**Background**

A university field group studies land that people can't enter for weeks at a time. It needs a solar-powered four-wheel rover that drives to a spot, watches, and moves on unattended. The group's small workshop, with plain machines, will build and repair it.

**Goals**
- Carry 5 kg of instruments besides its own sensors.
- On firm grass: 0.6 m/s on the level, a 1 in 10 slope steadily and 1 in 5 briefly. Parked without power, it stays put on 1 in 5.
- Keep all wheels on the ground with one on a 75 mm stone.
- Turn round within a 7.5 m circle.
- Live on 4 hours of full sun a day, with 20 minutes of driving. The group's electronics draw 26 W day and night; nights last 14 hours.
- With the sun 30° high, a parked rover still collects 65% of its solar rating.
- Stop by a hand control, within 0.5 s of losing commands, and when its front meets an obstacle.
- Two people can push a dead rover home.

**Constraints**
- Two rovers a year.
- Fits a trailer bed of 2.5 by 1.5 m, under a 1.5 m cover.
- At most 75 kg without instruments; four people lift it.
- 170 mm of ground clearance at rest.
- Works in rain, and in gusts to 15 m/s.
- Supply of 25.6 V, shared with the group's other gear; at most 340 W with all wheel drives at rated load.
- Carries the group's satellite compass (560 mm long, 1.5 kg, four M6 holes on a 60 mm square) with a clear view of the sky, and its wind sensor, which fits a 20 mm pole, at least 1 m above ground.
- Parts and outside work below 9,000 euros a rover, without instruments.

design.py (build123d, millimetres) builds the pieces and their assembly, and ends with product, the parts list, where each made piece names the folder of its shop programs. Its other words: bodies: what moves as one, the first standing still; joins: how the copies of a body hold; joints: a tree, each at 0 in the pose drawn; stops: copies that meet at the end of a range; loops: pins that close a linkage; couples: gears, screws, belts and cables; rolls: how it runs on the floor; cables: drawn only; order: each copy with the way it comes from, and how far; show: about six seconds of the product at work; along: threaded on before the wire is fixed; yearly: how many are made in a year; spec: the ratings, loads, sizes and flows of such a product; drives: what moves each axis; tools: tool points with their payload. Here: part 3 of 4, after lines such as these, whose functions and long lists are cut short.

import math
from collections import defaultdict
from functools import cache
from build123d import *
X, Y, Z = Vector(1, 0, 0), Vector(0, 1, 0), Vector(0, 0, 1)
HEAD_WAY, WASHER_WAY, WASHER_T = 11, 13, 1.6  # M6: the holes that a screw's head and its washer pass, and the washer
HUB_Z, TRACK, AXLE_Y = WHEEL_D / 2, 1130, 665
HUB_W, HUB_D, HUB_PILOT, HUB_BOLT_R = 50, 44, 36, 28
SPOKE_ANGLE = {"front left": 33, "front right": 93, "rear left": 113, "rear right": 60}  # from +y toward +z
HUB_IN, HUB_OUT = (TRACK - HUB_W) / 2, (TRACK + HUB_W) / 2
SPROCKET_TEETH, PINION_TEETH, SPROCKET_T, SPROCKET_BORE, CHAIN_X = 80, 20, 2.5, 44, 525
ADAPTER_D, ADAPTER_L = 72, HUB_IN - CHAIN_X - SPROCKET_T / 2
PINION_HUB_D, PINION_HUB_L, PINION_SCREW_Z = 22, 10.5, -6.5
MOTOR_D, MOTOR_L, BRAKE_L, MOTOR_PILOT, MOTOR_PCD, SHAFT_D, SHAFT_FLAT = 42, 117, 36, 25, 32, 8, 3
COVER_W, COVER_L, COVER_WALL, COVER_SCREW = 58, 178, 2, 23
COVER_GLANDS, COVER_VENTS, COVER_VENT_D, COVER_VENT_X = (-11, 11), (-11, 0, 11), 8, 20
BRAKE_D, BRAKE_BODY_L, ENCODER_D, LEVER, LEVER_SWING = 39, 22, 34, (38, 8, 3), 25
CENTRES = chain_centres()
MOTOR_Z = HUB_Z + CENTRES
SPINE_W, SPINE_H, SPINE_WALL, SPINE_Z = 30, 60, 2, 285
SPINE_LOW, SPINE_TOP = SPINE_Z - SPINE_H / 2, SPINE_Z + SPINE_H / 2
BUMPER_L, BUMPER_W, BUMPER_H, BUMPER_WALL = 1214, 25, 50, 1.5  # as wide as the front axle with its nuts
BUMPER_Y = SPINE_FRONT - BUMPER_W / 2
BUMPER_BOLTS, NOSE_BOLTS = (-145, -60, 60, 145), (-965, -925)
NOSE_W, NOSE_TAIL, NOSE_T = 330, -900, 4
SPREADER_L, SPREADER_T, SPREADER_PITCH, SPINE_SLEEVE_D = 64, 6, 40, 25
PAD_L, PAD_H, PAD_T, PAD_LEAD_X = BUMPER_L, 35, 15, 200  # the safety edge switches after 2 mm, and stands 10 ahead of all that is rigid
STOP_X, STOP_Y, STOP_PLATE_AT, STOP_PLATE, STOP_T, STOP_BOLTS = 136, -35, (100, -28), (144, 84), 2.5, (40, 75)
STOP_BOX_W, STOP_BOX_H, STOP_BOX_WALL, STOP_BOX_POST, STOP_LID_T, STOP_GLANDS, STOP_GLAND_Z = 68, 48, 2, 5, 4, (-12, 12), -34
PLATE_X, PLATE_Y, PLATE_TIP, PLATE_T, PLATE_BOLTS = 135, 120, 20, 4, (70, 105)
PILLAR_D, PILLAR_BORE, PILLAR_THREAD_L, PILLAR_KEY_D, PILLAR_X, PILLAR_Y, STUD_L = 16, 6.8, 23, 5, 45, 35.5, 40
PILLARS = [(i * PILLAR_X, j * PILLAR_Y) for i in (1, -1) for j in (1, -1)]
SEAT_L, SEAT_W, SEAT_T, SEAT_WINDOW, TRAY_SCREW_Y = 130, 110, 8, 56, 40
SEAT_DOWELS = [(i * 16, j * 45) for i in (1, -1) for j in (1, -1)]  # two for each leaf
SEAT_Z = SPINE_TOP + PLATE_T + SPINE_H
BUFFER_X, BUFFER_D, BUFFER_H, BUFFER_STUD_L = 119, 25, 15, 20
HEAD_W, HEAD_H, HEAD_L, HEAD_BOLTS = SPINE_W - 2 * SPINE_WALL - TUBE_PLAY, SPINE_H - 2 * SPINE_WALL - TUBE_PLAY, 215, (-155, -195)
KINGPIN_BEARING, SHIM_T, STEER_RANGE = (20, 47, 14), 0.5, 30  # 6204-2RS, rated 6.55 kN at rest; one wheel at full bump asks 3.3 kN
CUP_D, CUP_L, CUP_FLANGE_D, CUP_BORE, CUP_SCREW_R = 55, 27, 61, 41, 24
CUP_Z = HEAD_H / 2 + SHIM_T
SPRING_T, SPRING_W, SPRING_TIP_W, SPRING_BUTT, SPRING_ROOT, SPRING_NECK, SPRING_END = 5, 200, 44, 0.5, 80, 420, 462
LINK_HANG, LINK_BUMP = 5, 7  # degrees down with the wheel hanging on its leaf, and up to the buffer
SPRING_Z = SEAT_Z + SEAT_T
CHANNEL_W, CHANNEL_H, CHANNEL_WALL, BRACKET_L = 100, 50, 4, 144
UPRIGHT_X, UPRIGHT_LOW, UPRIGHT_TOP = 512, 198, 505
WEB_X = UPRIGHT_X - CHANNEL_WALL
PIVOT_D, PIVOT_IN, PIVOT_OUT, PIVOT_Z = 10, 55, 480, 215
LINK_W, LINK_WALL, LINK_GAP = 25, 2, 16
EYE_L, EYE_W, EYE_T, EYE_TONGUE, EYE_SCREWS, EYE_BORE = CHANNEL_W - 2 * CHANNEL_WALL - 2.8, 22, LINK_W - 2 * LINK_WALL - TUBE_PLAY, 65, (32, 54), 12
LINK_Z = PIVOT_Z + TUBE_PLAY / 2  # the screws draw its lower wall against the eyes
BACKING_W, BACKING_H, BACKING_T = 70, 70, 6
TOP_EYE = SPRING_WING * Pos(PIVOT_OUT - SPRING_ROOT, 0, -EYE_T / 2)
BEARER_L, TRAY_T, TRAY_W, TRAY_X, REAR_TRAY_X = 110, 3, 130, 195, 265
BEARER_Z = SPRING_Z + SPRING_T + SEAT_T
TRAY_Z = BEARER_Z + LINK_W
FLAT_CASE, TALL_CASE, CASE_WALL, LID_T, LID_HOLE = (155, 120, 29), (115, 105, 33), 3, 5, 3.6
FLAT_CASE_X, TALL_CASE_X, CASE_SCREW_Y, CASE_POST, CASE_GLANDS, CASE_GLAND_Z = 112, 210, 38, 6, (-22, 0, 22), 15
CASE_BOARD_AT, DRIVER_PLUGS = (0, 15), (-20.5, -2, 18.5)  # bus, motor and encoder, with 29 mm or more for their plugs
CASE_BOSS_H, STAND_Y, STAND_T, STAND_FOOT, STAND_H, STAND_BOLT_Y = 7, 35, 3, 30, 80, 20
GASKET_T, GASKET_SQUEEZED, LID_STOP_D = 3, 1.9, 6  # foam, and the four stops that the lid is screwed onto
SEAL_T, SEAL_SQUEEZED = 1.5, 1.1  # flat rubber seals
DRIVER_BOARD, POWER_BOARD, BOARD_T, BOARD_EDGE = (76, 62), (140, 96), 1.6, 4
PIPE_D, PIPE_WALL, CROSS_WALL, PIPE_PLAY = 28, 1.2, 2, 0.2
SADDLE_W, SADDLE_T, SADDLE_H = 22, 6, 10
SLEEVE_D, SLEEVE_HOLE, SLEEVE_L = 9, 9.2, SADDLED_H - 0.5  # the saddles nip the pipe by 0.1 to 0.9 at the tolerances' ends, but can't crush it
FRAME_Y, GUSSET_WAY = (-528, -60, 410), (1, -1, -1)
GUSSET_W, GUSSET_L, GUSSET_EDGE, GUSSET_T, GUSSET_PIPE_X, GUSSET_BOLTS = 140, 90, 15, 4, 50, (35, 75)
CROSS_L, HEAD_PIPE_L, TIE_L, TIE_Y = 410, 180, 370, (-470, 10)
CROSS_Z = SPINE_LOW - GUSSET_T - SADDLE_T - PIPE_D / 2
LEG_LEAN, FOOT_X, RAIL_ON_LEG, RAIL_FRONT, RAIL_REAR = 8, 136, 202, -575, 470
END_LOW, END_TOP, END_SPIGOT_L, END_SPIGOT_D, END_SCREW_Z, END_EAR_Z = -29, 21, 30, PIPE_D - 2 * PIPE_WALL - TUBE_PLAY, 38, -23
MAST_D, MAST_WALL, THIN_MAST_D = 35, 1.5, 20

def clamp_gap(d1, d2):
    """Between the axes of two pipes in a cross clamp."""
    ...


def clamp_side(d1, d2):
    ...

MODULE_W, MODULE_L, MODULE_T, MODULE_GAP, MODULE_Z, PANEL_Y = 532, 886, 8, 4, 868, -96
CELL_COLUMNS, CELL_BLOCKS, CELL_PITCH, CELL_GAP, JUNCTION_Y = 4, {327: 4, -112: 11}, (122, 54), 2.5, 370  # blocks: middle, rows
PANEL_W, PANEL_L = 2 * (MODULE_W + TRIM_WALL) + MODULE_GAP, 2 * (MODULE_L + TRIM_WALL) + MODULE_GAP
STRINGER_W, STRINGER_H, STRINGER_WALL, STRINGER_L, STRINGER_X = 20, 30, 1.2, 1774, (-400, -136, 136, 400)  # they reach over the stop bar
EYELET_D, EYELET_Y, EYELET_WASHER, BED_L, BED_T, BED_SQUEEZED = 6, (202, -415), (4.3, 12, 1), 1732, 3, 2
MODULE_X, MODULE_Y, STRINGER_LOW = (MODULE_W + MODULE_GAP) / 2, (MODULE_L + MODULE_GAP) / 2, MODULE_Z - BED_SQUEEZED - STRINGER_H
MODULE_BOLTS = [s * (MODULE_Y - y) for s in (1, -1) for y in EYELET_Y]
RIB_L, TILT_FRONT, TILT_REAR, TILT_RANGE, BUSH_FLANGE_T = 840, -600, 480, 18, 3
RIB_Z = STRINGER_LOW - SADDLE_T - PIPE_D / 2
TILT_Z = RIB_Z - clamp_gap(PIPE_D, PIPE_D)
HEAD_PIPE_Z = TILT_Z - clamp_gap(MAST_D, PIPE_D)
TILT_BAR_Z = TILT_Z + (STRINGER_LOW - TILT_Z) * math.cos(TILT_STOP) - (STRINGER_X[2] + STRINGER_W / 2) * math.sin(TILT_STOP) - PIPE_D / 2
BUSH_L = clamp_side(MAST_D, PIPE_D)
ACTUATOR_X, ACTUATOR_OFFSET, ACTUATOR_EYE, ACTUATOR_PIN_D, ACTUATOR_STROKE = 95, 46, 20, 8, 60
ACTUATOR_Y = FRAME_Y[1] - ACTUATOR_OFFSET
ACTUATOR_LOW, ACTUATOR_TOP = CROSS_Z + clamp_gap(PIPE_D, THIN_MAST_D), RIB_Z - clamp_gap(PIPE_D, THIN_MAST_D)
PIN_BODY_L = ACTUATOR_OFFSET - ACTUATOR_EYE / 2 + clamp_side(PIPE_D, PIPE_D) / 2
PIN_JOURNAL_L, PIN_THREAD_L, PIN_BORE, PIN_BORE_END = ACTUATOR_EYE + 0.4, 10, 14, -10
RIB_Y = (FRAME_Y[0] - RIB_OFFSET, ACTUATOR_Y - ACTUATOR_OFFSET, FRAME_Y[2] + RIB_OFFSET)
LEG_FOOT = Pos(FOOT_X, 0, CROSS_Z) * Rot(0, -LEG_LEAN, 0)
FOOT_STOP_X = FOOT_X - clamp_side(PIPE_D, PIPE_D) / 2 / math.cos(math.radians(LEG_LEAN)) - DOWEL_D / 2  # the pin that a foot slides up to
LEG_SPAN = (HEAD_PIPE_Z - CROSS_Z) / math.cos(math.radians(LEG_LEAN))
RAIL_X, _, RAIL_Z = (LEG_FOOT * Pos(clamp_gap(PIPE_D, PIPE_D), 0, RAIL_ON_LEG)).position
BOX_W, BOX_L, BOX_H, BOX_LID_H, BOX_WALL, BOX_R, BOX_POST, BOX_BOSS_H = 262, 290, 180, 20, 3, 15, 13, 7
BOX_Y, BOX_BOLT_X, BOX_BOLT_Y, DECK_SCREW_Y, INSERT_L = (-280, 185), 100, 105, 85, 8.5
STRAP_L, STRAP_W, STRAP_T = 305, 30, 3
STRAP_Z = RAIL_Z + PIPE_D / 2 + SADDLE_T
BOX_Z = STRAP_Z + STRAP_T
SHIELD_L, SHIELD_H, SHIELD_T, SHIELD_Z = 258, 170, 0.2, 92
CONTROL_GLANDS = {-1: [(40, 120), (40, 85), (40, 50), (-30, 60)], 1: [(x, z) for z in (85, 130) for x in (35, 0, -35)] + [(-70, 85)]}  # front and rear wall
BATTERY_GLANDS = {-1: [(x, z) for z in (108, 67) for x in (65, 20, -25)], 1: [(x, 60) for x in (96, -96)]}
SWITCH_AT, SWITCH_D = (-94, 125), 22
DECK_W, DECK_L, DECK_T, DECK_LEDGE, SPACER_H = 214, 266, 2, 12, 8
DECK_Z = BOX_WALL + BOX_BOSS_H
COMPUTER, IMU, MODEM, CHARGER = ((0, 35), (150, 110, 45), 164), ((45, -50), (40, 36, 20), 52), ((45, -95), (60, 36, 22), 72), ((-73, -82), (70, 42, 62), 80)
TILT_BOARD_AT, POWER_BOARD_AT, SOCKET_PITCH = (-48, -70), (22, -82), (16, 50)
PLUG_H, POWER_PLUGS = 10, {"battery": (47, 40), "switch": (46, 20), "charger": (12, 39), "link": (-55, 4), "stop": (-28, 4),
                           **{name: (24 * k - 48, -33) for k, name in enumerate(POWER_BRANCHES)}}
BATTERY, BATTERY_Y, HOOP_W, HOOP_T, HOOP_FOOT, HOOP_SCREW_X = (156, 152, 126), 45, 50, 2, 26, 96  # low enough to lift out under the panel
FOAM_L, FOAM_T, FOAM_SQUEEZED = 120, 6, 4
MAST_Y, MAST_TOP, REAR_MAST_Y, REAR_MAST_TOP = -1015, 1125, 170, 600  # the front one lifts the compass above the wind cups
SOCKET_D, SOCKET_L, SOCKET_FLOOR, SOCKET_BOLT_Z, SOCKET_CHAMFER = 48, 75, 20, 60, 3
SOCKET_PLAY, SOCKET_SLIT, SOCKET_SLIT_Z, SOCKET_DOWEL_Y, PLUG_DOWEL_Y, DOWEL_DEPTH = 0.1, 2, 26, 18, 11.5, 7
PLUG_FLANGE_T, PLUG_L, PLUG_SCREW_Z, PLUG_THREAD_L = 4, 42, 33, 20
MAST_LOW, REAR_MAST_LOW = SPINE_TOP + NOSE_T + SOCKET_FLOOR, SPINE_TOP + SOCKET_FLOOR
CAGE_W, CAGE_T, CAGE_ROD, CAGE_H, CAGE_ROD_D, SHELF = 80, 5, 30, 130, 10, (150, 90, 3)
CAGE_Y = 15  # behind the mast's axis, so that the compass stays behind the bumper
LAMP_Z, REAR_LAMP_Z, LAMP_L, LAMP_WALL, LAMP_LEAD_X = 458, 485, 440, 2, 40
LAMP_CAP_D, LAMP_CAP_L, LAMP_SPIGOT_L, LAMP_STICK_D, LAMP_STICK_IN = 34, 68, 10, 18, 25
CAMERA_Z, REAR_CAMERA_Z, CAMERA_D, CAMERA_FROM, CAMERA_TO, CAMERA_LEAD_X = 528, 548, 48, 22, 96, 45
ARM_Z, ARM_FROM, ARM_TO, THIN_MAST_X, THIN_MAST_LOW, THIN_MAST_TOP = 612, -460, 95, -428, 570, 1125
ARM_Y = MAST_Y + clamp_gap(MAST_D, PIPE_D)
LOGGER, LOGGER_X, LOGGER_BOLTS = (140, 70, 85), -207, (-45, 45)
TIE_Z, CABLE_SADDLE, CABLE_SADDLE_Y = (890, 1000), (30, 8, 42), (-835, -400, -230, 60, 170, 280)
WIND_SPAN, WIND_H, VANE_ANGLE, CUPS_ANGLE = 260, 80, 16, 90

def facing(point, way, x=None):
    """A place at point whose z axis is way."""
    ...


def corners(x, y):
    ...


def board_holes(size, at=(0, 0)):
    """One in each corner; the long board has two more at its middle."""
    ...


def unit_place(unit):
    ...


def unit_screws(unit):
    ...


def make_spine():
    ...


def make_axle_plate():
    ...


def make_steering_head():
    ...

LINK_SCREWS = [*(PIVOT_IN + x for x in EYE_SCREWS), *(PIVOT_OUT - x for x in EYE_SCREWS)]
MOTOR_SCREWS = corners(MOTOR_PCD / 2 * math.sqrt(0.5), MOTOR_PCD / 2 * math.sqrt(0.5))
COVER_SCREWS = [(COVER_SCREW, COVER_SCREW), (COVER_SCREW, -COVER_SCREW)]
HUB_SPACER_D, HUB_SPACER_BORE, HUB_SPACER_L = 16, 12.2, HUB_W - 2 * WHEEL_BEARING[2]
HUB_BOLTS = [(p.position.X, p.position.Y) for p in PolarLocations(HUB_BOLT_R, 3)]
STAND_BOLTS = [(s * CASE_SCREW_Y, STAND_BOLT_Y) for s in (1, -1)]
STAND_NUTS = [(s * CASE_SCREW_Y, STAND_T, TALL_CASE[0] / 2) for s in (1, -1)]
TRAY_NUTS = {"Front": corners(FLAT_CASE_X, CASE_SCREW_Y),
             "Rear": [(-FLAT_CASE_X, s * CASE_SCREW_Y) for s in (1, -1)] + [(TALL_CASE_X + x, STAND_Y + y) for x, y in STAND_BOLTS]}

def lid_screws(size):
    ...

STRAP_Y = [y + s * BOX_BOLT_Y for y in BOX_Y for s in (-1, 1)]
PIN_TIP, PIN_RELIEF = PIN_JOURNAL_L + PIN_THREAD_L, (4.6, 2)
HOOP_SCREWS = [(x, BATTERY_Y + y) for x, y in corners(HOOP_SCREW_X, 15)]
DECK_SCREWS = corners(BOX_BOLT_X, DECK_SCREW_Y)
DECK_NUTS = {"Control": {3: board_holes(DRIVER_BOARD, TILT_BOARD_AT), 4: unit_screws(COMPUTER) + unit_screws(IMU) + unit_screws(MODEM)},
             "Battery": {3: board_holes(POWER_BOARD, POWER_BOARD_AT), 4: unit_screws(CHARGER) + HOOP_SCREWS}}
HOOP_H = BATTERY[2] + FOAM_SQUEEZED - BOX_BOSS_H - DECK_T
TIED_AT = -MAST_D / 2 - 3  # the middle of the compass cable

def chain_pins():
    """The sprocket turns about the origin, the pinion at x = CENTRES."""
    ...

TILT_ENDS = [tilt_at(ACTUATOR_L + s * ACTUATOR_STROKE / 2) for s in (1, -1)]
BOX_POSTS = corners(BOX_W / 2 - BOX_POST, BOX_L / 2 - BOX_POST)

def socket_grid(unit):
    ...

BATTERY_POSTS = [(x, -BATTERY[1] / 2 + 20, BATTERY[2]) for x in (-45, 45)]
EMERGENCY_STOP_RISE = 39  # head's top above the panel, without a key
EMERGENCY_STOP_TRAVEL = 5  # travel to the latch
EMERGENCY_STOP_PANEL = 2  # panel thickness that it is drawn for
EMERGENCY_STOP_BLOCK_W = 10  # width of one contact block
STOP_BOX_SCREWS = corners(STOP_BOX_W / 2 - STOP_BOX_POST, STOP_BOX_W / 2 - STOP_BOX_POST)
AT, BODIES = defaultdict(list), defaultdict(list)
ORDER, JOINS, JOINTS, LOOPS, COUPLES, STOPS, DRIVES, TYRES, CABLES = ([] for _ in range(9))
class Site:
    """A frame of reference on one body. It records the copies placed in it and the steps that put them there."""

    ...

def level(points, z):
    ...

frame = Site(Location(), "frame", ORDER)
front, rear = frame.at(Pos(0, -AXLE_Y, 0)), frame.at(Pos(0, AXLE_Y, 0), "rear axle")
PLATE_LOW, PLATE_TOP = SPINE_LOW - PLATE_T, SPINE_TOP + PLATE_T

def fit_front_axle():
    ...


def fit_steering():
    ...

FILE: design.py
def fit_spring(axle):
    """Each layer is screwed to the pillars as it comes. The leaves come pinned between their plates, as one balanced pack."""
    stops = [[axle.put("Pillar", Pos(x, y, SPINE_LOW), X * math.copysign(1, x), 110) for y in (-PILLAR_Y, PILLAR_Y)][0] for x in (PILLAR_X, -PILLAR_X)]
    axle.several("Stud", Z, 30, *level(PILLARS, SPINE_TOP + (PLATE_T + STUD_L) / 2))
    axle.several("Pillar", Z, 40, *level(PILLARS, PLATE_TOP))
    axle.put("Link bracket", Pos(0, 0, PLATE_LOW), -Z)
    axle.screws(8, 25, -Z, *level(PILLARS, PLATE_LOW - CHANNEL_WALL))
    pack = axle.aside(Pos(0, 0, SEAT_Z))
    pack.dowels(20, pack.put("Spring plate"), Z, *level(SEAT_DOWELS, 0.5))
    leaves = {side: pack.put("Leaf spring", Pos(0, 0, SEAT_T) * Rot(0, 0, 90 - 90 * side), Z) for side in (1, -1)}
    pack.put("Spring plate", Pos(0, 0, SEAT_T + SPRING_T), Z)
    axle.fit(pack, f"spring pack of the {axle.body}", Z, 40)
    axle.screws(8, 40, Z, *level(PILLARS, BEARER_Z))
    if axle is rear:
        STOPS.extend({"joint": "steer", "at": s * STEER_RANGE, "between": [pillar, "Steering head-1"]} for s, pillar in zip((-1, 1), stops))
    return leaves


def bushed_eye(site, place, way=None):
    eye = site.put("Pivot eye", place, way, 60)
    for end in (Y, -Y):
        JOINS.append([*site.at(place).several("Pivot bush", end, 12, end * EYE_L / 2), eye, "press"])
    return eye


def pivot(site, point, toward):
    site.several("Pivot screw", toward, CHANNEL_W + 15, Vector(point) + toward * CHANNEL_W / 2)
    site.several("Nut M8", -toward, 15, Vector(point) - toward * CHANNEL_W / 2)


def tooth_phase(pin, teeth, near=0):
    """The turn nearest to near that brings a sprocket's seat under this pin."""
    angle, step = math.degrees(math.atan2(pin.Y, pin.X)), 360 / teeth
    return angle + round((near - angle) / step) * step


def fit_corner(axle, name, side, spring):
    corner, ahead = axle.at(Rot(0, 0, 90 - 90 * side)), -Y * side
    tip, link, upright, wheel, shaft = (f"{name} {part}" for part in ("spring tip", "link", "upright", "wheel", "motor"))
    inner, outer = (PIVOT_IN, 0, PIVOT_Z), (PIVOT_OUT, 0, PIVOT_Z)
    across = lambda x, z: facing((x, 0, z), X, Z)

    corner.put("Pillar", Pos(BUFFER_X, 0, SPINE_LOW), X)  # it shares the buffer's load between the two axle plates
    buffer, = corner.several("Buffer", -Z, BUFFER_STUD_L + 2, (BUFFER_X, 0, PLATE_LOW))
    arm = corner.aside(body=link)
    tube = arm.put("Lower link", Pos(0, 0, LINK_Z))
    bushed_eye(arm, Pos(inner) * Rot(0, 0, 180), -X)
    bushed_eye(arm, Pos(outer), X)
    arm.screws(6, 16, -Z, *[(x, 0, LINK_Z - LINK_W / 2) for x in LINK_SCREWS])
    corner.fit(arm, link, X, 40)
    pivot(corner, inner, ahead)

    eye = corner.aside(TOP_EYE, tip)
    bushed_eye(eye, Location())
    corner.fit(eye, tip, -Z, 20)
    corner.at(TOP_EYE, tip).screws(6, 20, Z, *[(-x, 0, EYE_T / 2 + SPRING_T) for x in EYE_SCREWS])

    post = corner.aside(body=upright)
    post.put("Upright", Pos(UPRIGHT_X, 0, 0))
    post.put("Stub axle", across(UPRIGHT_X, HUB_Z), X)
    post.put("Backing plate", across(WEB_X - BACKING_T, HUB_Z), -X)
    post.several("Nut M12", -X, 20, (WEB_X - BACKING_T, 0, HUB_Z))
    pins, motor = chain_pins(), post.at(across(WEB_X, MOTOR_Z))
    turn = Rot(0, 0, tooth_phase(max(pins, key=lambda p: p.X) - X * CENTRES, PINION_TEETH))
    unit = [motor.copy("Gearmotor"), motor.copy("Motor brake", Pos(0, 0, -MOTOR_L)), motor.at(body=shaft).copy("Motor shaft", turn)]
    release = f"{name} brake release"
    unit.append(motor.at(body=release).copy("Brake lever", Pos(0, 0, -MOTOR_L - BRAKE_BODY_L)))
    motor.joint(release, release, -Z * (MOTOR_L + BRAKE_BODY_L), Z, range=[0, LEVER_SWING], holds_by=[unit[1], unit[3]])
    motor.step(unit, -Z, 60)
    motor.screws(4, 10, Z, *level(MOTOR_SCREWS, CHANNEL_WALL))
    cover = motor.aside()
    cover.put("Motor cover")
    cover.gland(-Z, COVER_WALL, *[(0, y, -COVER_L) for y in COVER_GLANDS])
    motor.fit(cover, f"{name} cover", -Z, COVER_L)
    motor.screws(2.9, 13, Z, *level(COVER_SCREWS, CHANNEL_WALL))
    drive = post.at(across(CHAIN_X, MOTOR_Z) * turn, shaft)
    pinion = drive.put("Pinion", way=Z)
    drive.several("Set screw M4x8", X, 12, (SHAFT_FLAT + 8, 0, PINION_SCREW_Z))
    corner.fit(post, upright, X, 200)
    pivot(corner.at(body=upright), outer, ahead)
    pivot(corner.at(body=upright), TOP_EYE.position, ahead)

    spin = tooth_phase(min(pins, key=lambda p: p.X), SPROCKET_TEETH, side * (SPOKE_ANGLE[name] - 90))
    hub = corner.aside(across(TRACK / 2, HUB_Z) * Rot(0, 0, spin), wheel)
    rim, tyre = hub.put("Wheel"), hub.copy("Tyre")
    hub.steps.append({"put": [tyre], "in_place": "opened"})  # it is a closed ring, and is stretched over the rim
    JOINS.append([tyre, rim, "press"])
    JOINS.append([hub.bearing("Wheel", Pos(0, 0, -HUB_W / 2), -Z, upright)[0], rim, "press"])
    hub.at(body=upright).put("Hub spacer", Pos(0, 0, -HUB_SPACER_L / 2), Z, 50)
    JOINS.append([hub.bearing("Wheel", Pos(0, 0, HUB_SPACER_L / 2), Z, upright)[0], rim, "press"])
    hub.put("Sprocket adapter", Pos(0, 0, -HUB_W / 2 - ADAPTER_L), -Z)
    sprocket = hub.put("Sprocket", Pos(0, 0, -HUB_W / 2 - ADAPTER_L - SPROCKET_T), -Z)
    hub.bolts(6, 75, HUB_W + ADAPTER_L + SPROCKET_T, Z, *level(HUB_BOLTS, HUB_W / 2))
    corner.fit(hub, wheel, X, 110)
    carrier = corner.at(body=upright)
    carrier.several("Nut M12", X, 20, (HUB_OUT, 0, HUB_Z))
    chain = carrier.copy("Chain", across(CHAIN_X, HUB_Z))  # it runs open
    ORDER.append({"put": [chain], "in_place": "opened"})

    corner.joint(f"{name} suspension", link, inner, -Y, range=[-LINK_HANG, LINK_BUMP])
    # The leaf bends over its whole length
    corner.joint(f"{name} leaf", tip, (SPRING_ROOT, 0, SPRING_Z + SPRING_T / 2), -Y, range=[-LINK_HANG - 1, LINK_BUMP + 1], flexes=spring)
    corner.at(body=link).joint(f"{name} lower pivot", upright, outer, -Y)
    LOOPS.append({"between": [tip, upright], "at": corner.point(TOP_EYE.position), "axis": corner.way(Y)})
    STOPS.append({"joint": f"{name} suspension", "at": LINK_BUMP, "between": [tube, buffer]})
    carrier.joint(wheel, wheel, (TRACK / 2, 0, HUB_Z), X * side)
    carrier.joint(shaft, shaft, (CHAIN_X, 0, MOTOR_Z), X * side)
    COUPLES.append({"follows": shaft, "drive": wheel, "between": [pinion, sprocket], "belt": chain})
    # 2.7 N m at 2.8 A, 4.6 N m at the driver's limit (230 N in the chain), 110 rpm idle; 4:1 and 95% by the chain. The brake holds 20 N m at the wheel
    DRIVES.append({"joint": wheel, "by": [unit[0], unit[2]], "rated": 10, "peak": 17, "speed": 165, "brake": True})
    TYRES.append([wheel, tyre])
    return carrier.at(across(WEB_X, MOTOR_Z))


def fit_driver(site, kind, size):
    case, board_z = site.aside(), CASE_WALL + CASE_BOSS_H
    case.put(f"{kind} case")
    case.gland(-Y, CASE_WALL, *[(x, -size[1] / 2, CASE_GLAND_Z) for x in CASE_GLANDS])
    site.fit(case, f"driver {len(AT['Driver board'])}", Z, 40)
    floor = [(0, CASE_SCREW_Y), (0, -CASE_SCREW_Y)]
    site.several("Screw seal", Z, 40, *level(floor, CASE_WALL))
    site.screws(4, 10, Z, *level(floor, CASE_WALL + SEAL_SQUEEZED))
    site.put("Driver board", Pos(*CASE_BOARD_AT, board_z), Z)
    site.screws(2.9, 9.5, Z, *level(board_holes(DRIVER_BOARD, CASE_BOARD_AT), board_z + BOARD_T))
    lid = site.aside(Pos(0, 0, size[2] + GASKET_SQUEEZED))
    JOINS.append([lid.put(f"{kind} lid"), lid.put(f"{kind} gasket", Pos(0, 0, -GASKET_T), -Z), "glue"])
    site.fit(lid, f"driver lid {len(AT['Driver board'])}", Z, 40)
    site.screws(2.9, 16, Z, *level(lid_screws(size), size[2] + GASKET_SQUEEZED + LID_T))
    return site, size


def fit_tray(axle, end):
    top, sheet = TRAY_Z + TRAY_T, axle.aside(Pos(0, 0, TRAY_Z))
    axle.put("Tray bearer", Pos(0, 0, BEARER_Z + LINK_W / 2), Z)
    sheet.clinch(sheet.put(f"{end} tray"), 4, -Z, *TRAY_NUTS[end])
    axle.fit(sheet, f"{end} tray", Z, 40)
    axle.screws(6, 35, Z, (0, TRAY_SCREW_Y, top), (0, -TRAY_SCREW_Y, top))
    right = fit_driver(axle.at(Pos(-FLAT_CASE_X, 0, top)), "Flat", FLAT_CASE)
    if axle is front:
        return fit_driver(axle.at(Pos(FLAT_CASE_X, 0, top)), "Flat", FLAT_CASE), right
    stand = axle.at(Pos(TALL_CASE_X, STAND_Y, top))
    sheet = stand.aside()
    sheet.clinch(sheet.put("Case stand"), 4, Y, *STAND_NUTS)
    stand.fit(sheet, "case stand", Z, 40)
    stand.screws(4, 10, Z, *level(STAND_BOLTS, STAND_T))
    return fit_driver(stand.at(facing(Z * TALL_CASE[0] / 2, -Y, -Z)), "Tall", TALL_CASE), right


def actuator_pin(site, clamp, way):
    """The pin goes through the clamp's small bore toward way. Returns the place of its nut."""
    shoulder = Z * clamp_gap(PIPE_D, THIN_MAST_D) + way * (ACTUATOR_OFFSET - ACTUATOR_EYE / 2)
    pin = site.put("Actuator pin", facing(shoulder, way), -way, PIN_BODY_L + PIN_TIP + 5)
    site.pinch_second(clamp, pin, PIPE_D, THIN_MAST_D)
    return shoulder + way * PIN_JOURNAL_L


def fit_actuator(cross_pipe):
    foot = frame.at(Pos(ACTUATOR_X, FRAME_Y[1], CROSS_Z))
    nut = actuator_pin(foot, foot.rod_clamp(cross_pipe, 140), -Y)
    case, rod = (frame.at(Pos(ACTUATOR_X, ACTUATOR_Y, z), f"actuator {part}") for z, part in ((ACTUATOR_TOP, "case"), (ACTUATOR_LOW, "rod")))
    frame.step(unit := [case.copy("Actuator case"), rod.copy("Actuator rod")], -Y, 50)
    foot.several("Nut M6", -Y, 12, nut)
    case.at(body="panel").joint("actuator swing", case.body, (0, 0, 0), Y)
    case.joint("actuator stroke", rod.body, (0, 0, 0), -Z, "slide", range=[-ACTUATOR_STROKE / 2, ACTUATOR_STROKE / 2])  # its end switches open just before
    STOPS.extend({"joint": "actuator stroke", "at": s * ACTUATOR_STROKE / 2, "between": unit} for s in (1, -1))
    STOPS.extend({"joint": "tilt", "at": end, "between": unit} for end in TILT_ENDS)  # the same two ends stop the panel
    LOOPS.append({"between": [rod.body, "frame"], "at": rod.point((0, 0, 0)), "axis": [0, 1, 0]})
    # 135 N m at full tilt, which a wind of 19 m/s asks; from 10 m/s at the cups the computer lays the panel level
    DRIVES.append({"joint": "actuator stroke", "by": unit, "rated": 1500, "peak": 1500, "speed": 6, "brake": True})  # it has no brake, but its screw locks itself
    return case


def fit_pipe_frame():
    """Returns the leg ends that wait for the head pipes, and the actuator."""
    crosses, tops, ties = [], [], []
    for y, way in zip(FRAME_Y, GUSSET_WAY):
        under = frame.at(Pos(0, y, SPINE_LOW - GUSSET_T) * Rot(0, 0, 90 - 90 * way))
        under.put("Frame gusset", way=-Z)
        under.put("Spreader", Pos(0, sum(GUSSET_BOLTS) / 2, GUSSET_T + SPINE_H), Z)
        under.bolts(6, 80, grip := GUSSET_T + SPINE_H + SPREADER_T, Z, *[(0, b, grip) for b in GUSSET_BOLTS])
        for x in (GUSSET_PIPE_X, -GUSSET_PIPE_X):
            under.put("Saddle", Pos(x, 0, 0) * Rot(180, 0, 0), -Z)
        crosses.append(frame.put("Cross pipe", Pos(0, y, CROSS_Z), -Z))
        under.pipe_bolts(55, GUSSET_T, (GUSSET_PIPE_X, 0, GUSSET_T), (-GUSSET_PIPE_X, 0, GUSSET_T))
    # The actuator's stroke ends about half a degree past the tilt in use, where a steered wheel still clears the panel at full bump
    frame.joint("tilt", "panel", (0, 0, TILT_Z), Y, range=TILT_ENDS)
    case = fit_actuator(crosses[1])
    for y, cross in zip(FRAME_Y, crosses):
        frame.dowels(36, cross, Y, *[(x, y - 18, CROSS_Z) for x in (FOOT_STOP_X, -FOOT_STOP_X)])
    for side, name in ((1, "left"), (-1, "right")):
        half, feet = frame.aside(), []
        rail = half.put("Rail", Pos(side * RAIL_X, 0, RAIL_Z))
        for y in sorted(FRAME_Y + TIE_Y):
            if y in TIE_Y:
                tie = half.at(Pos(side * RAIL_X, y, RAIL_Z - clamp_gap(PIPE_D, PIPE_D)) * Rot(0, 0, 90 - 90 * side))
                tie.pinch_second(held := tie.put("Pipe clamp", way=Y * side, travel=RAIL_REAR - y + 30), rail)
                ties.append((y, tie, held))
                continue
            leg = half.aside(Pos(0, y, 0) * Rot(0, 0, 90 - 90 * side) * LEG_FOOT)
            tube, middle = leg.put("Leg"), leg.at(facing(Z * RAIL_ON_LEG, X, Z))
            middle.pinch_first(held := middle.put("Pipe clamp", way=-X, travel=RAIL_ON_LEG + 10), tube)
            for ends, end in ((feet, leg), (tops, leg.at(Pos(0, 0, LEG_SPAN) * Rot(0, 180, 0)))):
                ends.append((y, end.place, end.put("Leg end", way=-Z)))
                end.screws(5, 16, Y, (0, PIPE_D / 2, END_SCREW_Z))
            half.fit(leg, f"{name} leg {FRAME_Y.index(y) + 1}", Y, RAIL_REAR - y + 30)
            half.at(middle.place).pinch_second(held, rail)
        half.at(Pos(side * RAIL_X, 0, RAIL_Z)).plugs(rail, Y, RAIL_FRONT, RAIL_REAR)
        frame.fit(half, f"{name} side", X * side, 120)
        for (y, place, end), cross in zip(feet, crosses):
            frame.at(place).pinch(end, cross, END_EAR_Z, Y)
        JOINS.extend([cap, cross, "press"] for cap, cross in zip(frame.several("Pipe cap", X * side, 35, *[(side * CROSS_L / 2, y, CROSS_Z) for y in FRAME_Y]), crosses))
    for tie_y in TIE_Y:
        middle = frame.at(Pos(0, tie_y, RAIL_Z - clamp_gap(PIPE_D, PIPE_D)))
        middle.plugs(tube := middle.put("Tie pipe", way=X, travel=TIE_L), X, -TIE_L / 2, TIE_L / 2)
        for y, tie, held in ties:
            if y == tie_y:
                frame.at(tie.place).pinch_first(held, tube)
    for y in STRAP_Y:
        for x in (RAIL_X, -RAIL_X):
            frame.put("Saddle", facing((x, y, STRAP_Z), -Z, Y), Z)
        frame.put("Box strap", Pos(0, y, STRAP_Z), Z)
        frame.pipe_bolts(55, STRAP_T, (RAIL_X, y, BOX_Z), (-RAIL_X, y, BOX_Z), along=Y)
    return tops, case


def fit_box(y, kind, glands, units, board, size, board_at):
    box, top = frame.aside(Pos(0, y, BOX_Z)), DECK_Z + DECK_T
    shell = box.put(f"{kind} box")
    for end, spots in glands.items():
        box.gland(Y * end, BOX_WALL, *[(x, end * BOX_L / 2, z) for x, z in spots])
    plate = box.aside(Pos(0, 0, top))
    sheet = plate.put(f"{kind} deck", Pos(0, 0, -DECK_T))
    for d, points in DECK_NUTS[kind].items():
        plate.clinch(sheet, d, -Z, *level(points, -DECK_T))
    for name, unit in units.items():
        plate.put(name, unit_place(unit), Z)
        plate.screws(4, 8, Z, *level(unit_screws(unit), 2))
    plate.several("Board spacer", Z, 20, *board_holes(size, board_at))
    plate.put(board, Pos(*board_at, SPACER_H), Z)
    plate.screws(3, 14, Z, *level(board_holes(size, board_at), SPACER_H + BOARD_T))
    box.fit(plate, f"{kind} deck", Z, BOX_H)
    box.screws(4, 8, Z, *level(DECK_SCREWS, top))
    if kind == "Battery":
        box.put("Battery", Pos(0, BATTERY_Y, BOX_WALL), Z, BOX_H)
        hoop = box.aside(Pos(0, BATTERY_Y, top))
        JOINS.append([hoop.put("Battery hoop"), hoop.put("Foam pad", Pos(0, 0, HOOP_H - FOAM_T), -Z), "glue"])
        box.fit(hoop, "battery hoop", Z, BOX_H)
        box.screws(4, 8, Z, *level(HOOP_SCREWS, top + HOOP_T))
        box.gland(Y, BOX_WALL, (SWITCH_AT[0], BOX_L / 2, SWITCH_AT[1]), piece="Main switch", travel=35)
    else:
        JOINS.append([box.put("Copper shield", facing((BOX_W / 2, 0, SHIELD_Z), X, Y), X), shell, "glue"])
    frame.fit(box, f"{kind} box", Z, 60)
    box = frame.at(box.place)
    box.screws(5, 10, -Z, *level(corners(BOX_BOLT_X, BOX_BOLT_Y), -STRAP_T))
    box.put("Box lid", Pos(0, 0, BOX_H), Z)
    box.screws(4, 25, Z, *level(BOX_POSTS, BOX_H + BOX_LID_H - 5))
    return box

def fit_panel(tops):
    roof, bearings, hubs = frame.aside(body="panel"), [], []
    tube = roof.put("Tilt tube", Pos(0, 0, TILT_Z))
    for y in sorted(FRAME_Y + RIB_Y):
        if y in RIB_Y:
            hub = roof.at(Pos(0, y, TILT_Z) * Rot(0, 0, 90))
            hub.pinch_first(clamp := hub.put("Pipe clamp", way=X, travel=TILT_REAR - y + 30), tube)
            hubs.append((y, hub, clamp))
            if y == RIB_Y[1]:
                roof.put("Tilt spacer", Pos(0, y + clamp_side(PIPE_D, PIPE_D) / 2, TILT_Z), Y, TILT_REAR - y)
            continue
        block = roof.aside(facing((0, y, TILT_Z), -Z, Y * math.copysign(1, y)), "frame")
        clamp, bush = block.put("Mast clamp"), block.put("Tilt bush", facing(X * BUSH_L / 2, -X), X, BUSH_L + 5)
        block.pinch_first(clamp, bush, MAST_D)
        roof.fit(block, f"tilt bearing {FRAME_Y.index(y) + 1}", Y, TILT_REAR - y + 30)
        bearings.append((y, block.place, clamp))
    for y, hub, clamp in hubs:
        hub.pinch_second(clamp, rib := roof.put("Rib", Pos(0, y, RIB_Z), X, RIB_L / 2 + 30))
        if y == RIB_Y[1]:
            lug = roof.at(Pos(ACTUATOR_X, y, RIB_Z) * Rot(180, 0, 0))
            hanger = lug.rod_clamp(rib, RIB_L / 2)
        roof.at(Pos(0, y, RIB_Z)).plugs(rib, X, -RIB_L / 2, RIB_L / 2, "Rib plug")
    roof.at(Pos(0, 0, TILT_Z)).plugs(tube, Y, TILT_FRONT, TILT_REAR)
    for x in STRINGER_X:
        for y in RIB_Y:
            roof.put("Saddle", facing((x, y, STRINGER_LOW), -Z, X), Z)
        stringer = roof.put("Stringer", Pos(x, PANEL_Y, STRINGER_LOW + STRINGER_H / 2), Z)
        seats = [Vector(x, y, STRINGER_LOW + STRINGER_WALL) for y in RIB_Y]
        roof.several("Washer M6", Z, STRINGER_H + 2, *seats)  # they carry the heads' force past the saddles' holes
        roof.pipe_bolts(55, WASHER_T + STRINGER_WALL, *[seat + Z * WASHER_T for seat in seats], inside=STRINGER_H)
        JOINS.append([roof.put("Module bed", Pos(x, PANEL_Y, STRINGER_LOW + STRINGER_H), Z), stringer, "glue"])
    modules = {}
    for i, j in corners(1, 1):
        middle = Pos(i * MODULE_X, PANEL_Y + j * MODULE_Y, MODULE_Z) * Rot(0, 0, 90 + 90 * j)
        modules[i, j], cells = roof.copy("Module laminate", middle), roof.copy("Module cells", middle * Pos(0, 0, MODULE_T))
        roof.step([modules[i, j], cells], Z, 40)
        JOINS.append([cells, modules[i, j], "glue"])  # laminated by the module's maker
    eyelets, top = [(x, PANEL_Y + y) for x in STRINGER_X for y in MODULE_BOLTS], MODULE_Z + MODULE_T + EYELET_WASHER[2]
    roof.several("Eyelet washer", Z, 10, *level(eyelets, MODULE_Z + MODULE_T))
    roof.bolts(4, 50, top - STRINGER_LOW, Z, *level(eyelets, top))  # drawn up until the foam has given a third
    for out, piece, reach in ((X, "Side trim", PANEL_W), (-X, "Side trim", PANEL_W), (Y, "End trim", PANEL_L), (-Y, "End trim", PANEL_L)):
        edge = roof.put(piece, facing(Vector(0, PANEL_Y, MODULE_Z + MODULE_T / 2) + out * reach / 2, Z, out.cross(Z)), out)
        JOINS.extend([edge, module, "glue"] for (i, j), module in modules.items() if out.dot(Vector(i, j)) > 0)
    frame.fit(roof, "panel", Z, 120)
    for y, place, clamp in bearings:
        frame.at(place).pinch_second(clamp, tube := frame.put("Head pipe", Pos(0, y, HEAD_PIPE_Z), -X, HEAD_PIPE_L + 10), MAST_D)
        frame.onward(60, -X * PANEL_W)
        for _, end_place, end in [t for t in tops if t[0] == y]:
            frame.at(end_place).pinch(end, tube, END_EAR_Z, Y)
        frame.at(Pos(0, y, HEAD_PIPE_Z)).plugs(tube, X, -HEAD_PIPE_L / 2, HEAD_PIPE_L / 2)
    lug = frame.at(lug.place, "panel")
    lug.several("Nut M6", -Y, 12, actuator_pin(lug, hanger, -Y))
    return frame.at(body="panel")


def fit_bumper():
    nose = frame.at(Pos(0, BUMPER_Y, SPINE_TOP))
    frame.put("Spine sleeve", Pos(0, MAST_Y, SPINE_Z - HEAD_H / 2), -Y)
    bumper = nose.put("Bumper", Pos(0, 0, -BUMPER_H / 2), -Y)
    frame.put("Nose plate", Pos(0, 0, SPINE_TOP), Z)
    frame.put("Spreader", Pos(0, sum(NOSE_BOLTS) / 2, SPINE_LOW - SPREADER_T), -Z)
    frame.bolts(6, 80, NOSE_T + SPINE_H + SPREADER_T, Z, *[(0, y, SPINE_TOP + NOSE_T) for y in NOSE_BOLTS])
    nose.bolts(6, 16, NOSE_T + BUMPER_WALL, -Z, *[(x, 0, -BUMPER_WALL) for x in BUMPER_BOLTS], inside=BUMPER_H)
    JOINS.append([nose.put("Bumper switch", facing((0, -BUMPER_W / 2, -BUMPER_H / 2 - 5), -Y, X), -Y), bumper, "glue"])


def fit_stop():
    """On the weather arm's end, beside the front mast."""
    arm, seat = frame.at(Pos(0, ARM_Y, ARM_Z)), PIPE_D / 2 + SADDLE_T
    for x in STOP_BOLTS:
        arm.put("Saddle", facing((x, 0, seat), -Z, X), Z)
    arm.put("Stop bracket", Pos(0, 0, seat), Z)
    arm.pipe_bolts(55, STOP_T, *[(x, 0, seat + STOP_T) for x in STOP_BOLTS])
    stop = arm.at(Pos(STOP_X, STOP_Y, seat + STOP_T))
    stop.step([stop.copy("Stop button body"), stop.at(body="stop button").copy("Stop button head")], Z, 20)
    stop.several("Stop box seal", -Z, 15, -Z * STOP_T)
    box = stop.aside(Pos(0, 0, -STOP_T - SEAL_SQUEEZED))
    box.put("Stop box")
    box.gland(Y, STOP_BOX_WALL, *[(x, STOP_BOX_W / 2, STOP_GLAND_Z) for x in STOP_GLANDS])
    stop.fit(box, "stop box", -Z, 60)
    stop.put("Stop button nut", Pos(0, 0, EMERGENCY_STOP_PANEL - STOP_T - SEAL_SQUEEZED - STOP_BOX_WALL), -Z, 50)
    stop.put("Stop button contacts", way=-Z, travel=50)
    box = frame.at(box.place)
    box.put("Stop box lid", Pos(0, 0, -STOP_BOX_H), -Z)
    box.screws(2.9, 13, -Z, *level(STOP_BOX_SCREWS, -STOP_BOX_H - STOP_LID_T))
    stop.joint("stop button", "stop button", (0, 0, EMERGENCY_STOP_RISE), -Z, "slide", range=[0, EMERGENCY_STOP_TRAVEL])
    return box


def fit_mast(site, name, foot, low, top, lamp_z, camera):
    site.dowels(12, foot, Z, (0, SOCKET_DOWEL_Y, low - SOCKET_FLOOR + DOWEL_DEPTH - 12))
    jaws = site.put("Mast socket", Pos(0, 0, low - SOCKET_FLOOR), Z)
    site.screws(10, 80, -Z, Z * SPINE_LOW)
    tube = site.put(f"{name} mast", Pos(0, 0, low), Z, 70)
    site.bolts(6, 60, SOCKET_D, X, (SOCKET_D / 2, 0, low - SOCKET_FLOOR + SOCKET_BOLT_Z))
    JOINS.append([jaws, tube, "clamp"])
    lamp = site.aside(Pos(0, clamp_gap(MAST_D, PIPE_D), lamp_z))
    holder = lamp.at(facing(-Y * clamp_gap(MAST_D, PIPE_D), Y, Z))
    clamp = holder.put("Mast clamp")
    holder.pinch_second(clamp, glass := lamp.put("Lamp tube", way=X, travel=LAMP_L / 2 + 30), MAST_D)
    first, = lamp.several("Lamp cap", -X, 15, -X * LAMP_L / 2)
    stick = lamp.put("Light stick", way=X, travel=LAMP_L + 2 * LAMP_STICK_IN)
    second, = lamp.several("Lamp cap", X, 45, X * LAMP_L / 2)
    JOINS.extend([[first, glass, "glue"], [second, glass, "glue"], [stick, first, "glue"]])
    site.fit(lamp, f"{name} lamp", Z, top - lamp_z + 30)
    Site(holder.place, site.body, ORDER).pinch_first(clamp, tube, MAST_D)
    JOINS.append([site.put("Camera", camera, Z, top - camera.position.Z + 20), tube, "clamp"])
    return tube


def fit_weather(mast_site, mast_tube):
    holder = mast_site.at(facing(Z * ARM_Z, Y, Z))
    holder.pinch_first(clamp := holder.put("Mast clamp", way=X, travel=MAST_TOP - ARM_Z + 30), mast_tube, MAST_D)
    arm = frame.at(Pos(0, ARM_Y, ARM_Z))
    holder.pinch_second(clamp, tube := arm.put("Weather arm", way=-X, travel=ARM_TO + 40), MAST_D)
    seat = PIPE_D / 2 + SADDLE_T
    for x in LOGGER_BOLTS:
        arm.put("Saddle", facing((LOGGER_X + x, 0, seat), -Z, X), Z)
    arm.put("Logger", Pos(LOGGER_X, 0, seat), Z)
    feet = [(LOGGER_X + x, 0) for x in LOGGER_BOLTS]
    arm.several("Crush sleeve", -Z, SLEEVE_L + 2, *level(feet, seat))
    arm.step([arm.copy("Saddle", Pos(p)) for p in level(feet, -seat)], -Z, 20)
    arm.several("Washer M6", -Z, 10, *level(feet, -seat))
    arm.screws(6, 50, -Z, *level(feet, -seat - WASHER_T))
    tip = arm.at(facing(X * THIN_MAST_X, -Y, -X))
    clamp = tip.rod_clamp(tube, 60)
    arm.plugs(tube, X, ARM_FROM, ARM_TO)
    thin = frame.at(Pos(THIN_MAST_X, ARM_Y - clamp_gap(PIPE_D, THIN_MAST_D), 0))
    tip.pinch_second(clamp, pole := thin.put("Weather mast", way=Z, travel=90), PIPE_D, THIN_MAST_D)
    JOINS.append([*thin.several("Pole plug", -Z, 15, Z * THIN_MAST_LOW), pole, "press"])
    return thin, arm.at(Pos(LOGGER_X, 0, seat + LOGGER[2] / 2))


def fit_tilt_bar(mast_site):
    """It stops the panel when the actuator is out."""
    holder, bar = mast_site.at(facing(Z * TILT_BAR_Z, Y, Z)), frame.at(Pos(0, ARM_Y, TILT_BAR_Z))
    holder.pinch_first(clamp := holder.put("Mast clamp", way=X, travel=MAST_TOP - TILT_BAR_Z + 30), "Front mast-1", MAST_D)
    holder.pinch_second(clamp, tube := bar.put("Tie pipe", way=X, travel=TIE_L), MAST_D)
    bar.plugs(tube, X, -TIE_L / 2, TIE_L / 2)


def fit_wind_sensor(thin):
    head = thin.at(Pos(0, 0, THIN_MAST_TOP))
    unit = [head.copy("Wind arm")]
    for piece, body, x, angle in (("Wind vane", "vane", -WIND_SPAN / 2, VANE_ANGLE), ("Wind cups", "cups", WIND_SPAN / 2, CUPS_ANGLE)):
        unit.append(head.at(body=body).copy(piece, Pos(x, 0, WIND_H) * Rot(0, 0, angle)))
        head.joint(body, body, (x, 0, WIND_H), Z, holds_by="load")
    head.step(unit, Z, 40)
    head.several("Set screw M4x8", -Y, 12, (0, -THIN_MAST_D / 2 - 8, -12))


def fit_masthead(site, top, name):
    head, shelf = site.aside(Pos(0, 0, top + PLUG_FLANGE_T)), CAGE_T + CAGE_H
    plug = head.put("Mast plug", Pos(0, 0, -PLUG_FLANGE_T))
    if name == "Antenna":
        head.put(name, way=Z)
    else:
        cage = head.at(Pos(0, CAGE_Y, 0))
        head.dowels(12, plug, Z, (0, PLUG_DOWEL_Y, -DOWEL_DEPTH))
        cage.put("Cage base", way=Z)
        head.screws(10, 20, Z, Z * CAGE_T)
        cage.several("Cage rod", Z, 20, *level(corners(CAGE_ROD, CAGE_ROD), CAGE_T))
        cage.put("Compass shelf", Pos(0, 0, shelf), Z)
        cage.put(name, Pos(0, 0, shelf + SHELF[2]), Z)
        cage.screws(6, 150, -Z, *corners(CAGE_ROD, CAGE_ROD))
    site.fit(head, f"{name} head", Z, 60)
    site.screws(5, 16, -Y, (0, -MAST_D / 2, top - PLUG_SCREW_Z))


# Every screw that goes into a tapped hole, an insert or a clinch nut gets medium thread locker; the steel nuts lock themselves.
spine = frame.put("Spine", Pos(0, 0, SPINE_Z))
JOINS.extend([frame.put("Cable saddle", Pos(0, y, SPINE_TOP), Z), spine, "glue"] for y in CABLE_SADDLE_Y)
fit_front_axle()
fit_steering()
motors, drivers = {}, {}
for axle, end in ((front, "front"), (rear, "rear")):
    leaf = fit_spring(axle)
    for side, hand in ((1, "left"), (-1, "right")):
        motors[end, side] = fit_corner(axle, f"{end} {hand}", side, leaf[side])
    drivers[end, 1], drivers[end, -1] = fit_tray(axle, end.capitalize())
leg_tops, actuator = fit_pipe_frame()
control = fit_box(BOX_Y[0], "Control", CONTROL_GLANDS, {"Computer": COMPUTER, "Inertial unit": IMU, "Radio modem": MODEM}, "Driver board", DRIVER_BOARD, TILT_BOARD_AT)
supply = fit_box(BOX_Y[1], "Battery", BATTERY_GLANDS, {"Charger": CHARGER}, "Power board", POWER_BOARD, POWER_BOARD_AT)
fit_bumper()
front_mast, rear_mast = frame.at(Pos(0, MAST_Y, 0)), rear.at(Pos(0, REAR_MAST_Y, 0))
weather_mast, logger = fit_weather(front_mast, fit_mast(front_mast, "Front", "Nose plate-1", MAST_LOW, MAST_TOP, LAMP_Z, Pos(0, 0, CAMERA_Z) * Rot(0, 0, 180)))
stop_box = fit_stop()
fit_tilt_bar(front_mast)
fit_mast(rear_mast, "Rear", "Boom-1", REAR_MAST_LOW, REAR_MAST_TOP, REAR_LAMP_Z, Pos(0, 0, REAR_CAMERA_Z))
fit_masthead(rear_mast, REAR_MAST_TOP, "Antenna")
panel = fit_panel(leg_tops)
fit_wind_sensor(weather_mast)
fit_masthead(front_mast, MAST_TOP, "Compass")  # it reaches over the wind cups
for z in TIE_Z:
    ORDER.append({"put": [tie := front_mast.copy("Cable tie", Pos(0, 0, z))], "in_place": "tied"})
    JOINS.append([tie, "Front mast-1", "tie"])

# ---------------------------------------------------------------- wiring
# Rails
#   panel    two strings of two modules, 36 V 7.2 A (44 V open), to the charger by two 3 mm leads
#   battery  25.6 V 20 Ah, to the power board; the charger's 10 A come in behind a 15 A fuse, also with the main switch off
#   main     behind a 25 A fuse, and through the main switch
#   drives   25.6 V, 14.5 A rated and 22 A peak, behind a transistor switch and the relay in series. The relay closes first, without current, and the
#            switch then raises the rail slowly. When the relay drops it drains the rail, so that rolling wheels can't keep their brakes open.
#            If the battery takes no braking current, each driver shorts its motor from 30 V, and a suppressor on each board clamps the rail meanwhile
#   logic    25.6 V 1 A, behind a 3 A fuse, to the power board's supervisor, and by the link cable to the computer, which makes 5 V 1 A for its sensors
# Loads and inputs
#   driver board (5)         a 7.5 A fuse and a bus cable of its own from the power board: 2 x 1 mm2 and an RS-485 pair
#   wheel motor, brake (4)   its driver board: bridge limited to 4.6 A, brake switch behind a 0.5 A fuse; red lead, 4 x 0.75 mm2. No power, brake on
#   encoder, thermistor (4)  the same board, 5 V; black lead, 5 x 0.14 mm2. A stalled or hot motor, or a fault of the bridge, stops all four wheels
#   tilt actuator            the fifth driver board, in the control box, 2.5 A; its potentiometer goes to the thermistor input
#   stop button              two contacts: one feeds the relay's coil, the other holds the transistor switch on; either cuts the drives
#   safety edge              by the stop button's six-core cable; it drops the relay. The supervisor bridges it for 5 s at most, while all wheels run backward
#   supervisor               drops both after 0.2 s without the computer's message, tries both before each start, and starts only on a command
#   steering sensor, compass, weather logger, cameras, light bars, inertial unit, modem   the computer, a cable each
#   wind sensor: the logger. Antenna: the modem. There is no fan.
# A cable of several cores is drawn as one, up to its socket and without its plug
BLACK, RED, GREY = "black rubber", "#a3262a rubber", "dark grey rubber"
CABLE_BEND, LANE_Z, LOOP_Z = 70, SPINE_TOP + 20, 545  # the loom runs on the spine, and crosses to the rear axle over the kingpin


def cable(d, finish, *route):
    """The route names a site, then points in it. Each corner is rounded as far as its two legs allow."""
    points = []
    for item in route:
        if isinstance(item, Site):
            site = item
        else:
            points.append((site.body, Vector(site.point(item))))
    legs = [b - a for (_, a), (_, b) in zip(points, points[1:])]
    turns = [0, *(round(a.get_angle(b)) for a, b in zip(legs, legs[1:])), 0]
    room = [leg.length / max(1, bool(a) + bool(b)) for leg, a, b in zip(legs, turns, turns[1:])]
    through = []
    for k, (body, point) in enumerate(points):
        before, after = max(k - 1, 0), min(k, len(legs) - 1)
        reach = min(room[before], room[after], CABLE_BEND) if turns[k] else 0
        for way, at in ((legs[before].normalized(), -reach), (legs[after].normalized(), reach)):
            if not through or (point + way * at - Vector(through[-1][1])).length > 2:
                through.append([body, [round(c, 2) for c in point + way * at], [round(c, 4) for c in way]])
    CABLES.append({"d": d, "finish": finish, "through": through})


def inward(site, point, out, outside=24, inside=24):
    """In through a gland, from a corner outside to a corner inside."""
    return [site, *[Vector(point) + out * s for s in (22 + outside, 22, -8, -8 - inside)]]


def outward(*gland, **corners):
    site, *points = inward(*gland, **corners)
    return [site, *points[::-1]]


def wall(box, end, x, z):
    return box, (x, end * BOX_L / 2, z), Y * end


def socket(unit, column, row=0):
    columns, rows = socket_grid(unit)
    return (unit_place(unit) * Pos((column - (columns - 1) / 2) * SOCKET_PITCH[0], (row - (rows - 1) / 2) * SOCKET_PITCH[1], DECK_Z + DECK_T + unit[1][2] + 4)).position


def power_plug(name):
    return Vector(*POWER_BOARD_AT, DECK_Z + DECK_T + SPACER_H + BOARD_T + PLUG_H) + Vector(POWER_PLUGS[name])


def down_to(point, z):
    return (point.X, point.Y, z), point


def up_from(point, z):
    return down_to(point, z)[::-1]


def driver_gland(driver, k):
    """The gland, and the room between it and the plug at the board's edge."""
    site, size = driver
    return (site, (CASE_GLANDS[k], -size[1] / 2, CASE_GLAND_Z), -Y), (size[1] - DRIVER_BOARD[1]) / 2 + CASE_BOARD_AT[1] - 8


def into_driver(driver, outside=24):
    gland, inside = driver_gland(driver, 0)
    return inward(*gland, outside, inside)


def wire_motors():
    for (end, side), motor in motors.items():
        axle, upright_case = (front if end == "front" else rear), drivers[end, side][1] is TALL_CASE
        for k, d, finish, lift in ((1, 6, RED, -4), (2, 4.5, BLACK, 4)):
            gland, inside = driver_gland(drivers[end, side], k)
            bow = [(side * 130, -85 + 2 * lift, 450 - lift), (side * 215, -125, 425 + lift)] if upright_case else [(side * 200, -140, 420 + lift)]
            cable(d, finish, *outward(*gland, outside=36, inside=inside), axle, *bow, (side * 285, -120, 410 + lift),
                  *inward(motor, (0, side * COVER_GLANDS[k - 1], -COVER_L), -Z, 34 - lift, COVER_L - MOTOR_L - BRAKE_L - 11))


def out_front(name, k, outside=35):
    """From a plug on the power board, up in one bend, and out through the battery box's front wall."""
    plug, (x, z) = power_plug(name), BATTERY_GLANDS[-1][k]
    return [supply, plug, *outward(*wall(supply, -1, x, z), outside=outside, inside=plug.Y + BOX_L / 2 - 8)]


def wire_drives():
    for side, hand in ((1, "left"), (-1, "right")):
        lane = [(side * 7, -30, LANE_Z), (side * 7, -AXLE_Y - 110, LANE_Z), (side * 45, -AXLE_Y - 175, 400)]
        cable(6, RED, *out_front(f"front {hand}", 4 - side), frame, *lane, *into_driver(drivers["front", side], 75))
        plug, (gland_x, gland_z) = power_plug(f"rear {hand}"), BATTERY_GLANDS[1][side < 0]
        over = [(plug.X, plug.Y, 95), (side * 98, -55, 110), (side * 98, 20, 90)]
        turn = [(20, -25, LOOP_Z - 15)] if side > 0 else [(-20, -25, LOOP_Z - 15), (-110, -20, LOOP_Z - 15), (-150, -110, 500)]
        cable(6, RED, supply, plug, *over, *outward(*wall(supply, 1, gland_x, gland_z), outside=20, inside=40), frame, (side * 25, 450, LOOP_Z + 20), rear, *turn,
              *into_driver(drivers["rear", side], 70 if side > 0 else 50))
    tilt_plugs = [Vector(*TILT_BOARD_AT) + (x, -DRIVER_BOARD[1] / 2, DECK_Z + DECK_T + SPACER_H + BOARD_T + 3.6) for x in DRIVER_PLUGS]
    turn_in = lambda plug: [(plug.X, plug.Y - 28, 110), plug - Y * 28, plug]
    cable(6, RED, *out_front("tilt", 1),
          *inward(*wall(control, 1, *CONTROL_GLANDS[1][4])), *turn_in(tilt_plugs[0]))
    cable(5, BLACK, actuator, (-38, 0, -102), (-38, 0, -135), frame, (25, -55, 655), *inward(*wall(control, 1, *CONTROL_GLANDS[1][3]), outside=60), *turn_in(tilt_plugs[1]))


def wire_supply():
    minus, plus = (Vector(p) + (0, BATTERY_Y, BOX_WALL + 8) for p in BATTERY_POSTS)
    switch, inlet, charge = Vector(SWITCH_AT[0], BOX_L / 2 - 30, SWITCH_AT[1]), power_plug("battery"), power_plug("charger")
    for s, post, finish in ((1, plus, RED), (-1, minus, BLACK)):
        cable(4, finish, supply, *up_from(post, 168), *down_to(inlet + X * 3.6 * s, 168))
        end, z = switch + X * 4 * s, SWITCH_AT[1]
        cable(4, RED, supply, end, (end.X, -25, z), (end.X, -58 + 4 * s, z), *down_to(power_plug("switch") - X * 3.6 * s, z))
    for k, (finish, s) in enumerate(((BLACK, -1), (RED, 1))):
        cable(3, finish, supply, *up_from(socket(CHARGER, 2) + Y * 2.5 * s, 96 + 4 * k), *down_to(charge + X * 2.5 * s, 80 + 4 * k))
    cable(6, BLACK, *out_front("link", 2), *inward(*wall(control, 1, *CONTROL_GLANDS[1][5])), *down_to(socket(COMPUTER, 2, 1), 130))
    # The modules' junction boxes: in series across the panel, in parallel along it
    x, z, near, far = MODULE_X, MODULE_Z - 7, *(PANEL_Y + s * (MODULE_Y - JUNCTION_Y) for s in (-1, 1))
    under = STRINGER_LOW - 8
    for y in (near - 15, far - 5):
        cable(3, BLACK, panel, (x - 40, y, z), (x - 80, y, z), (x - 110, y, under), (110 - x, y, under), (80 - x, y, z), (40 - x, y, z))
    for side, finish in ((1, RED), (-1, BLACK)):
        cable(3, finish, panel, (side * x, near + 25, z), (side * x, far - 25, z))
        gland_x, gland_z = BATTERY_GLANDS[-1][0]
        cable(3, finish, panel, (side * (x - 40), far + 15, z), (side * (x - 80), far + 15, z), (side * (x - 110), far + 15, under), (35 + 2 * side, far + 15, under), (35 + 2 * side, far + 15, 760),
              frame, (110 + 2 * side, -20, 690), *inward(*wall(supply, -1, gland_x + 1.6 * side, gland_z), outside=36, inside=14), (40, -115 + 2 * side, 155),
              *down_to(socket(CHARGER, 0) + Y * 2.5 * side, 155))


def wire_stop_loop():
    entries = [(stop_box, (x, STOP_BOX_W / 2, STOP_GLAND_Z), Y) for x in STOP_GLANDS]
    inside = STOP_BOX_W / 2 - EMERGENCY_STOP_BLOCK_W - 8
    pad = Vector(PAD_LEAD_X, BUMPER_Y - BUMPER_W / 2 - PAD_T / 2, SPINE_TOP - BUMPER_H / 2 - 5 - PAD_H / 2)
    low = SPINE_TOP - BUMPER_H - 14
    cable(5, BLACK, *out_front("stop", 4, 30), frame, (0, -25, LANE_Z), (0, -890, LANE_Z), (70, -895, 430), *inward(*entries[0], 50, inside))
    cable(3, BLACK, *outward(*entries[1], inside=inside), frame, (PAD_LEAD_X, -920, 380), (PAD_LEAD_X, -920, low), *down_to(pad, low))


def wire_front_mast():
    def home(d, k, *start):
        """Down the mast, round its foot, under the spring and up to the control box."""
        x, z = CONTROL_GLANDS[-1][k]
        lane = 7 * ((k + 1) % 4)
        foot = [(-40, -24 - lane / 2, 400), (10, -29 - lane / 2, 352 + lane / 2), (60, -29 - lane / 2, 345), (103 + lane, 14 - lane / 2, 340)] if start[-1][0] < 0 else []
        cable(d, BLACK, *start, front_mast, *foot, frame, (140 + lane, -850, 345), (67 + lane, -740, 345), (67 + lane, -540, 345), (x + lane, -560, 470), (x + lane / 2, -570, BOX_Z + z + 60),
              *inward(*wall(control, -1, x, z), outside=25, inside=22), (x, -60, 120), *down_to(socket(COMPUTER, 6 - k), 120))

    plug = MAST_TOP + PLUG_FLANGE_T + CAGE_T + CAGE_H + SHELF[2] - 35
    r = SOCKET_D / 2 + 4.5  # the compass cable's spare length is wound round the mast's socket
    coil = [(i * r, j * r, 356 - 1.7 * k) for k, (i, j) in enumerate((((-1, -1), (1, -1), (1, 1), (-1, 1)) * 5)[:18])]
    home(6, 0, front_mast, (0, CAGE_Y, plug), (0, CAGE_Y, plug - 35), (-55, CAGE_Y, MAST_TOP + 25), (-55, 0, MAST_TOP - 20), (TIED_AT, 0, TIE_Z[1] + 45), (TIED_AT, 0, TIE_Z[0] - 45), (-32, -12, 805), (-30, -30, 620),
         (-30, -30, 470), (-r, 10, 400), (-r, 5, 360), *coil, (110, 10, 335))
    home(5, 1, logger, (LOGGER[0] / 2 + 22, 0, 0), (LOGGER[0] / 2 + 60, 0, 0), front_mast, (-50, -32, 620), (-42, -32, 470))
    home(5, 2, front_mast, (-CAMERA_LEAD_X, 0, CAMERA_Z - CAMERA_D / 2), (-CAMERA_LEAD_X, 0, 460))
    home(4, 3, front_mast, (LAMP_LEAD_X, clamp_gap(MAST_D, PIPE_D), LAMP_Z - LAMP_STICK_D / 2), (LAMP_LEAD_X, clamp_gap(MAST_D, PIPE_D), 360))
    cable(4, "white rubber", weather_mast, (13, -4, THIN_MAST_TOP - 25), (13, -4, 760), logger, (-LOGGER[0] / 2 - 110, 0, 0), (-LOGGER[0] / 2 - 22, 0, 0))


def wire_rear_mast():
    def home(d, k, end, *start):
        """From the rear axle along the spine, and up between the boxes."""
        x, z = CONTROL_GLANDS[1][k]
        lane = 9 - 6 * min(k, 3)
        cable(d, BLACK, *start, frame, (lane, 440, LANE_Z + 14), (lane, -55, LANE_Z + 14), *inward(*wall(control, 1, x, z), outside=35), *end)

    over = lambda x: [(x, 90, LOOP_Z - 30), (x, 0, LOOP_Z - 30), frame, (x, 560, LOOP_Z), (x - 3, 510, LANE_Z + 14)]
    lamp_y = clamp_gap(MAST_D, PIPE_D)
    home(4, 0, down_to(socket(COMPUTER, 5, 1), 95), rear, (0, -12, SPINE_Z + CUP_Z + CUP_L + 9), (0, -50, SPINE_Z + CUP_Z + CUP_L + 9), frame, (10, 560, LANE_Z + 40), (9, 500, LANE_Z + 14))
    home(4, 1, down_to(socket(COMPUTER, 4, 1), 95), rear_mast, (LAMP_LEAD_X, lamp_y, REAR_LAMP_Z - LAMP_STICK_D / 2), (LAMP_LEAD_X, lamp_y, 430), (LAMP_LEAD_X, -40, 430), rear, *over(6))
    home(5, 2, down_to(socket(COMPUTER, 1, 1), 95), rear_mast, (CAMERA_LEAD_X, 0, REAR_CAMERA_Z - CAMERA_D / 2), (CAMERA_LEAD_X, 0, 485), (25, -50, 485), rear, *over(0))
    home(4, 6, [(-70, 0, 135), *down_to(socket(MODEM, 0), 135)], rear_mast, (0, -27, REAR_MAST_TOP + 12), (0, -55, REAR_MAST_TOP + 12), rear, *over(-6))
    for unit, k, column in ((IMU, 0, 1), (MODEM, 2, 2)):
        cable(3, GREY, control, *up_from(socket(unit, k), 80 + 8 * k), *down_to(socket(COMPUTER, column), 80 + 8 * k))


wire_supply()
wire_drives()
wire_motors()
wire_stop_loop()
wire_front_mast()
wire_rear_mast()

if __name__ == "__main__":
    assembly = Compound(children=[
        *[at * make_spine() for at in AT["Spine"]],  # Spine
        *[at * make_axle_plate() for at in AT["Axle plate"]],  # Axle plate
        *[at * make_steering_head() for at in AT["Steering head"]],  # Steering head
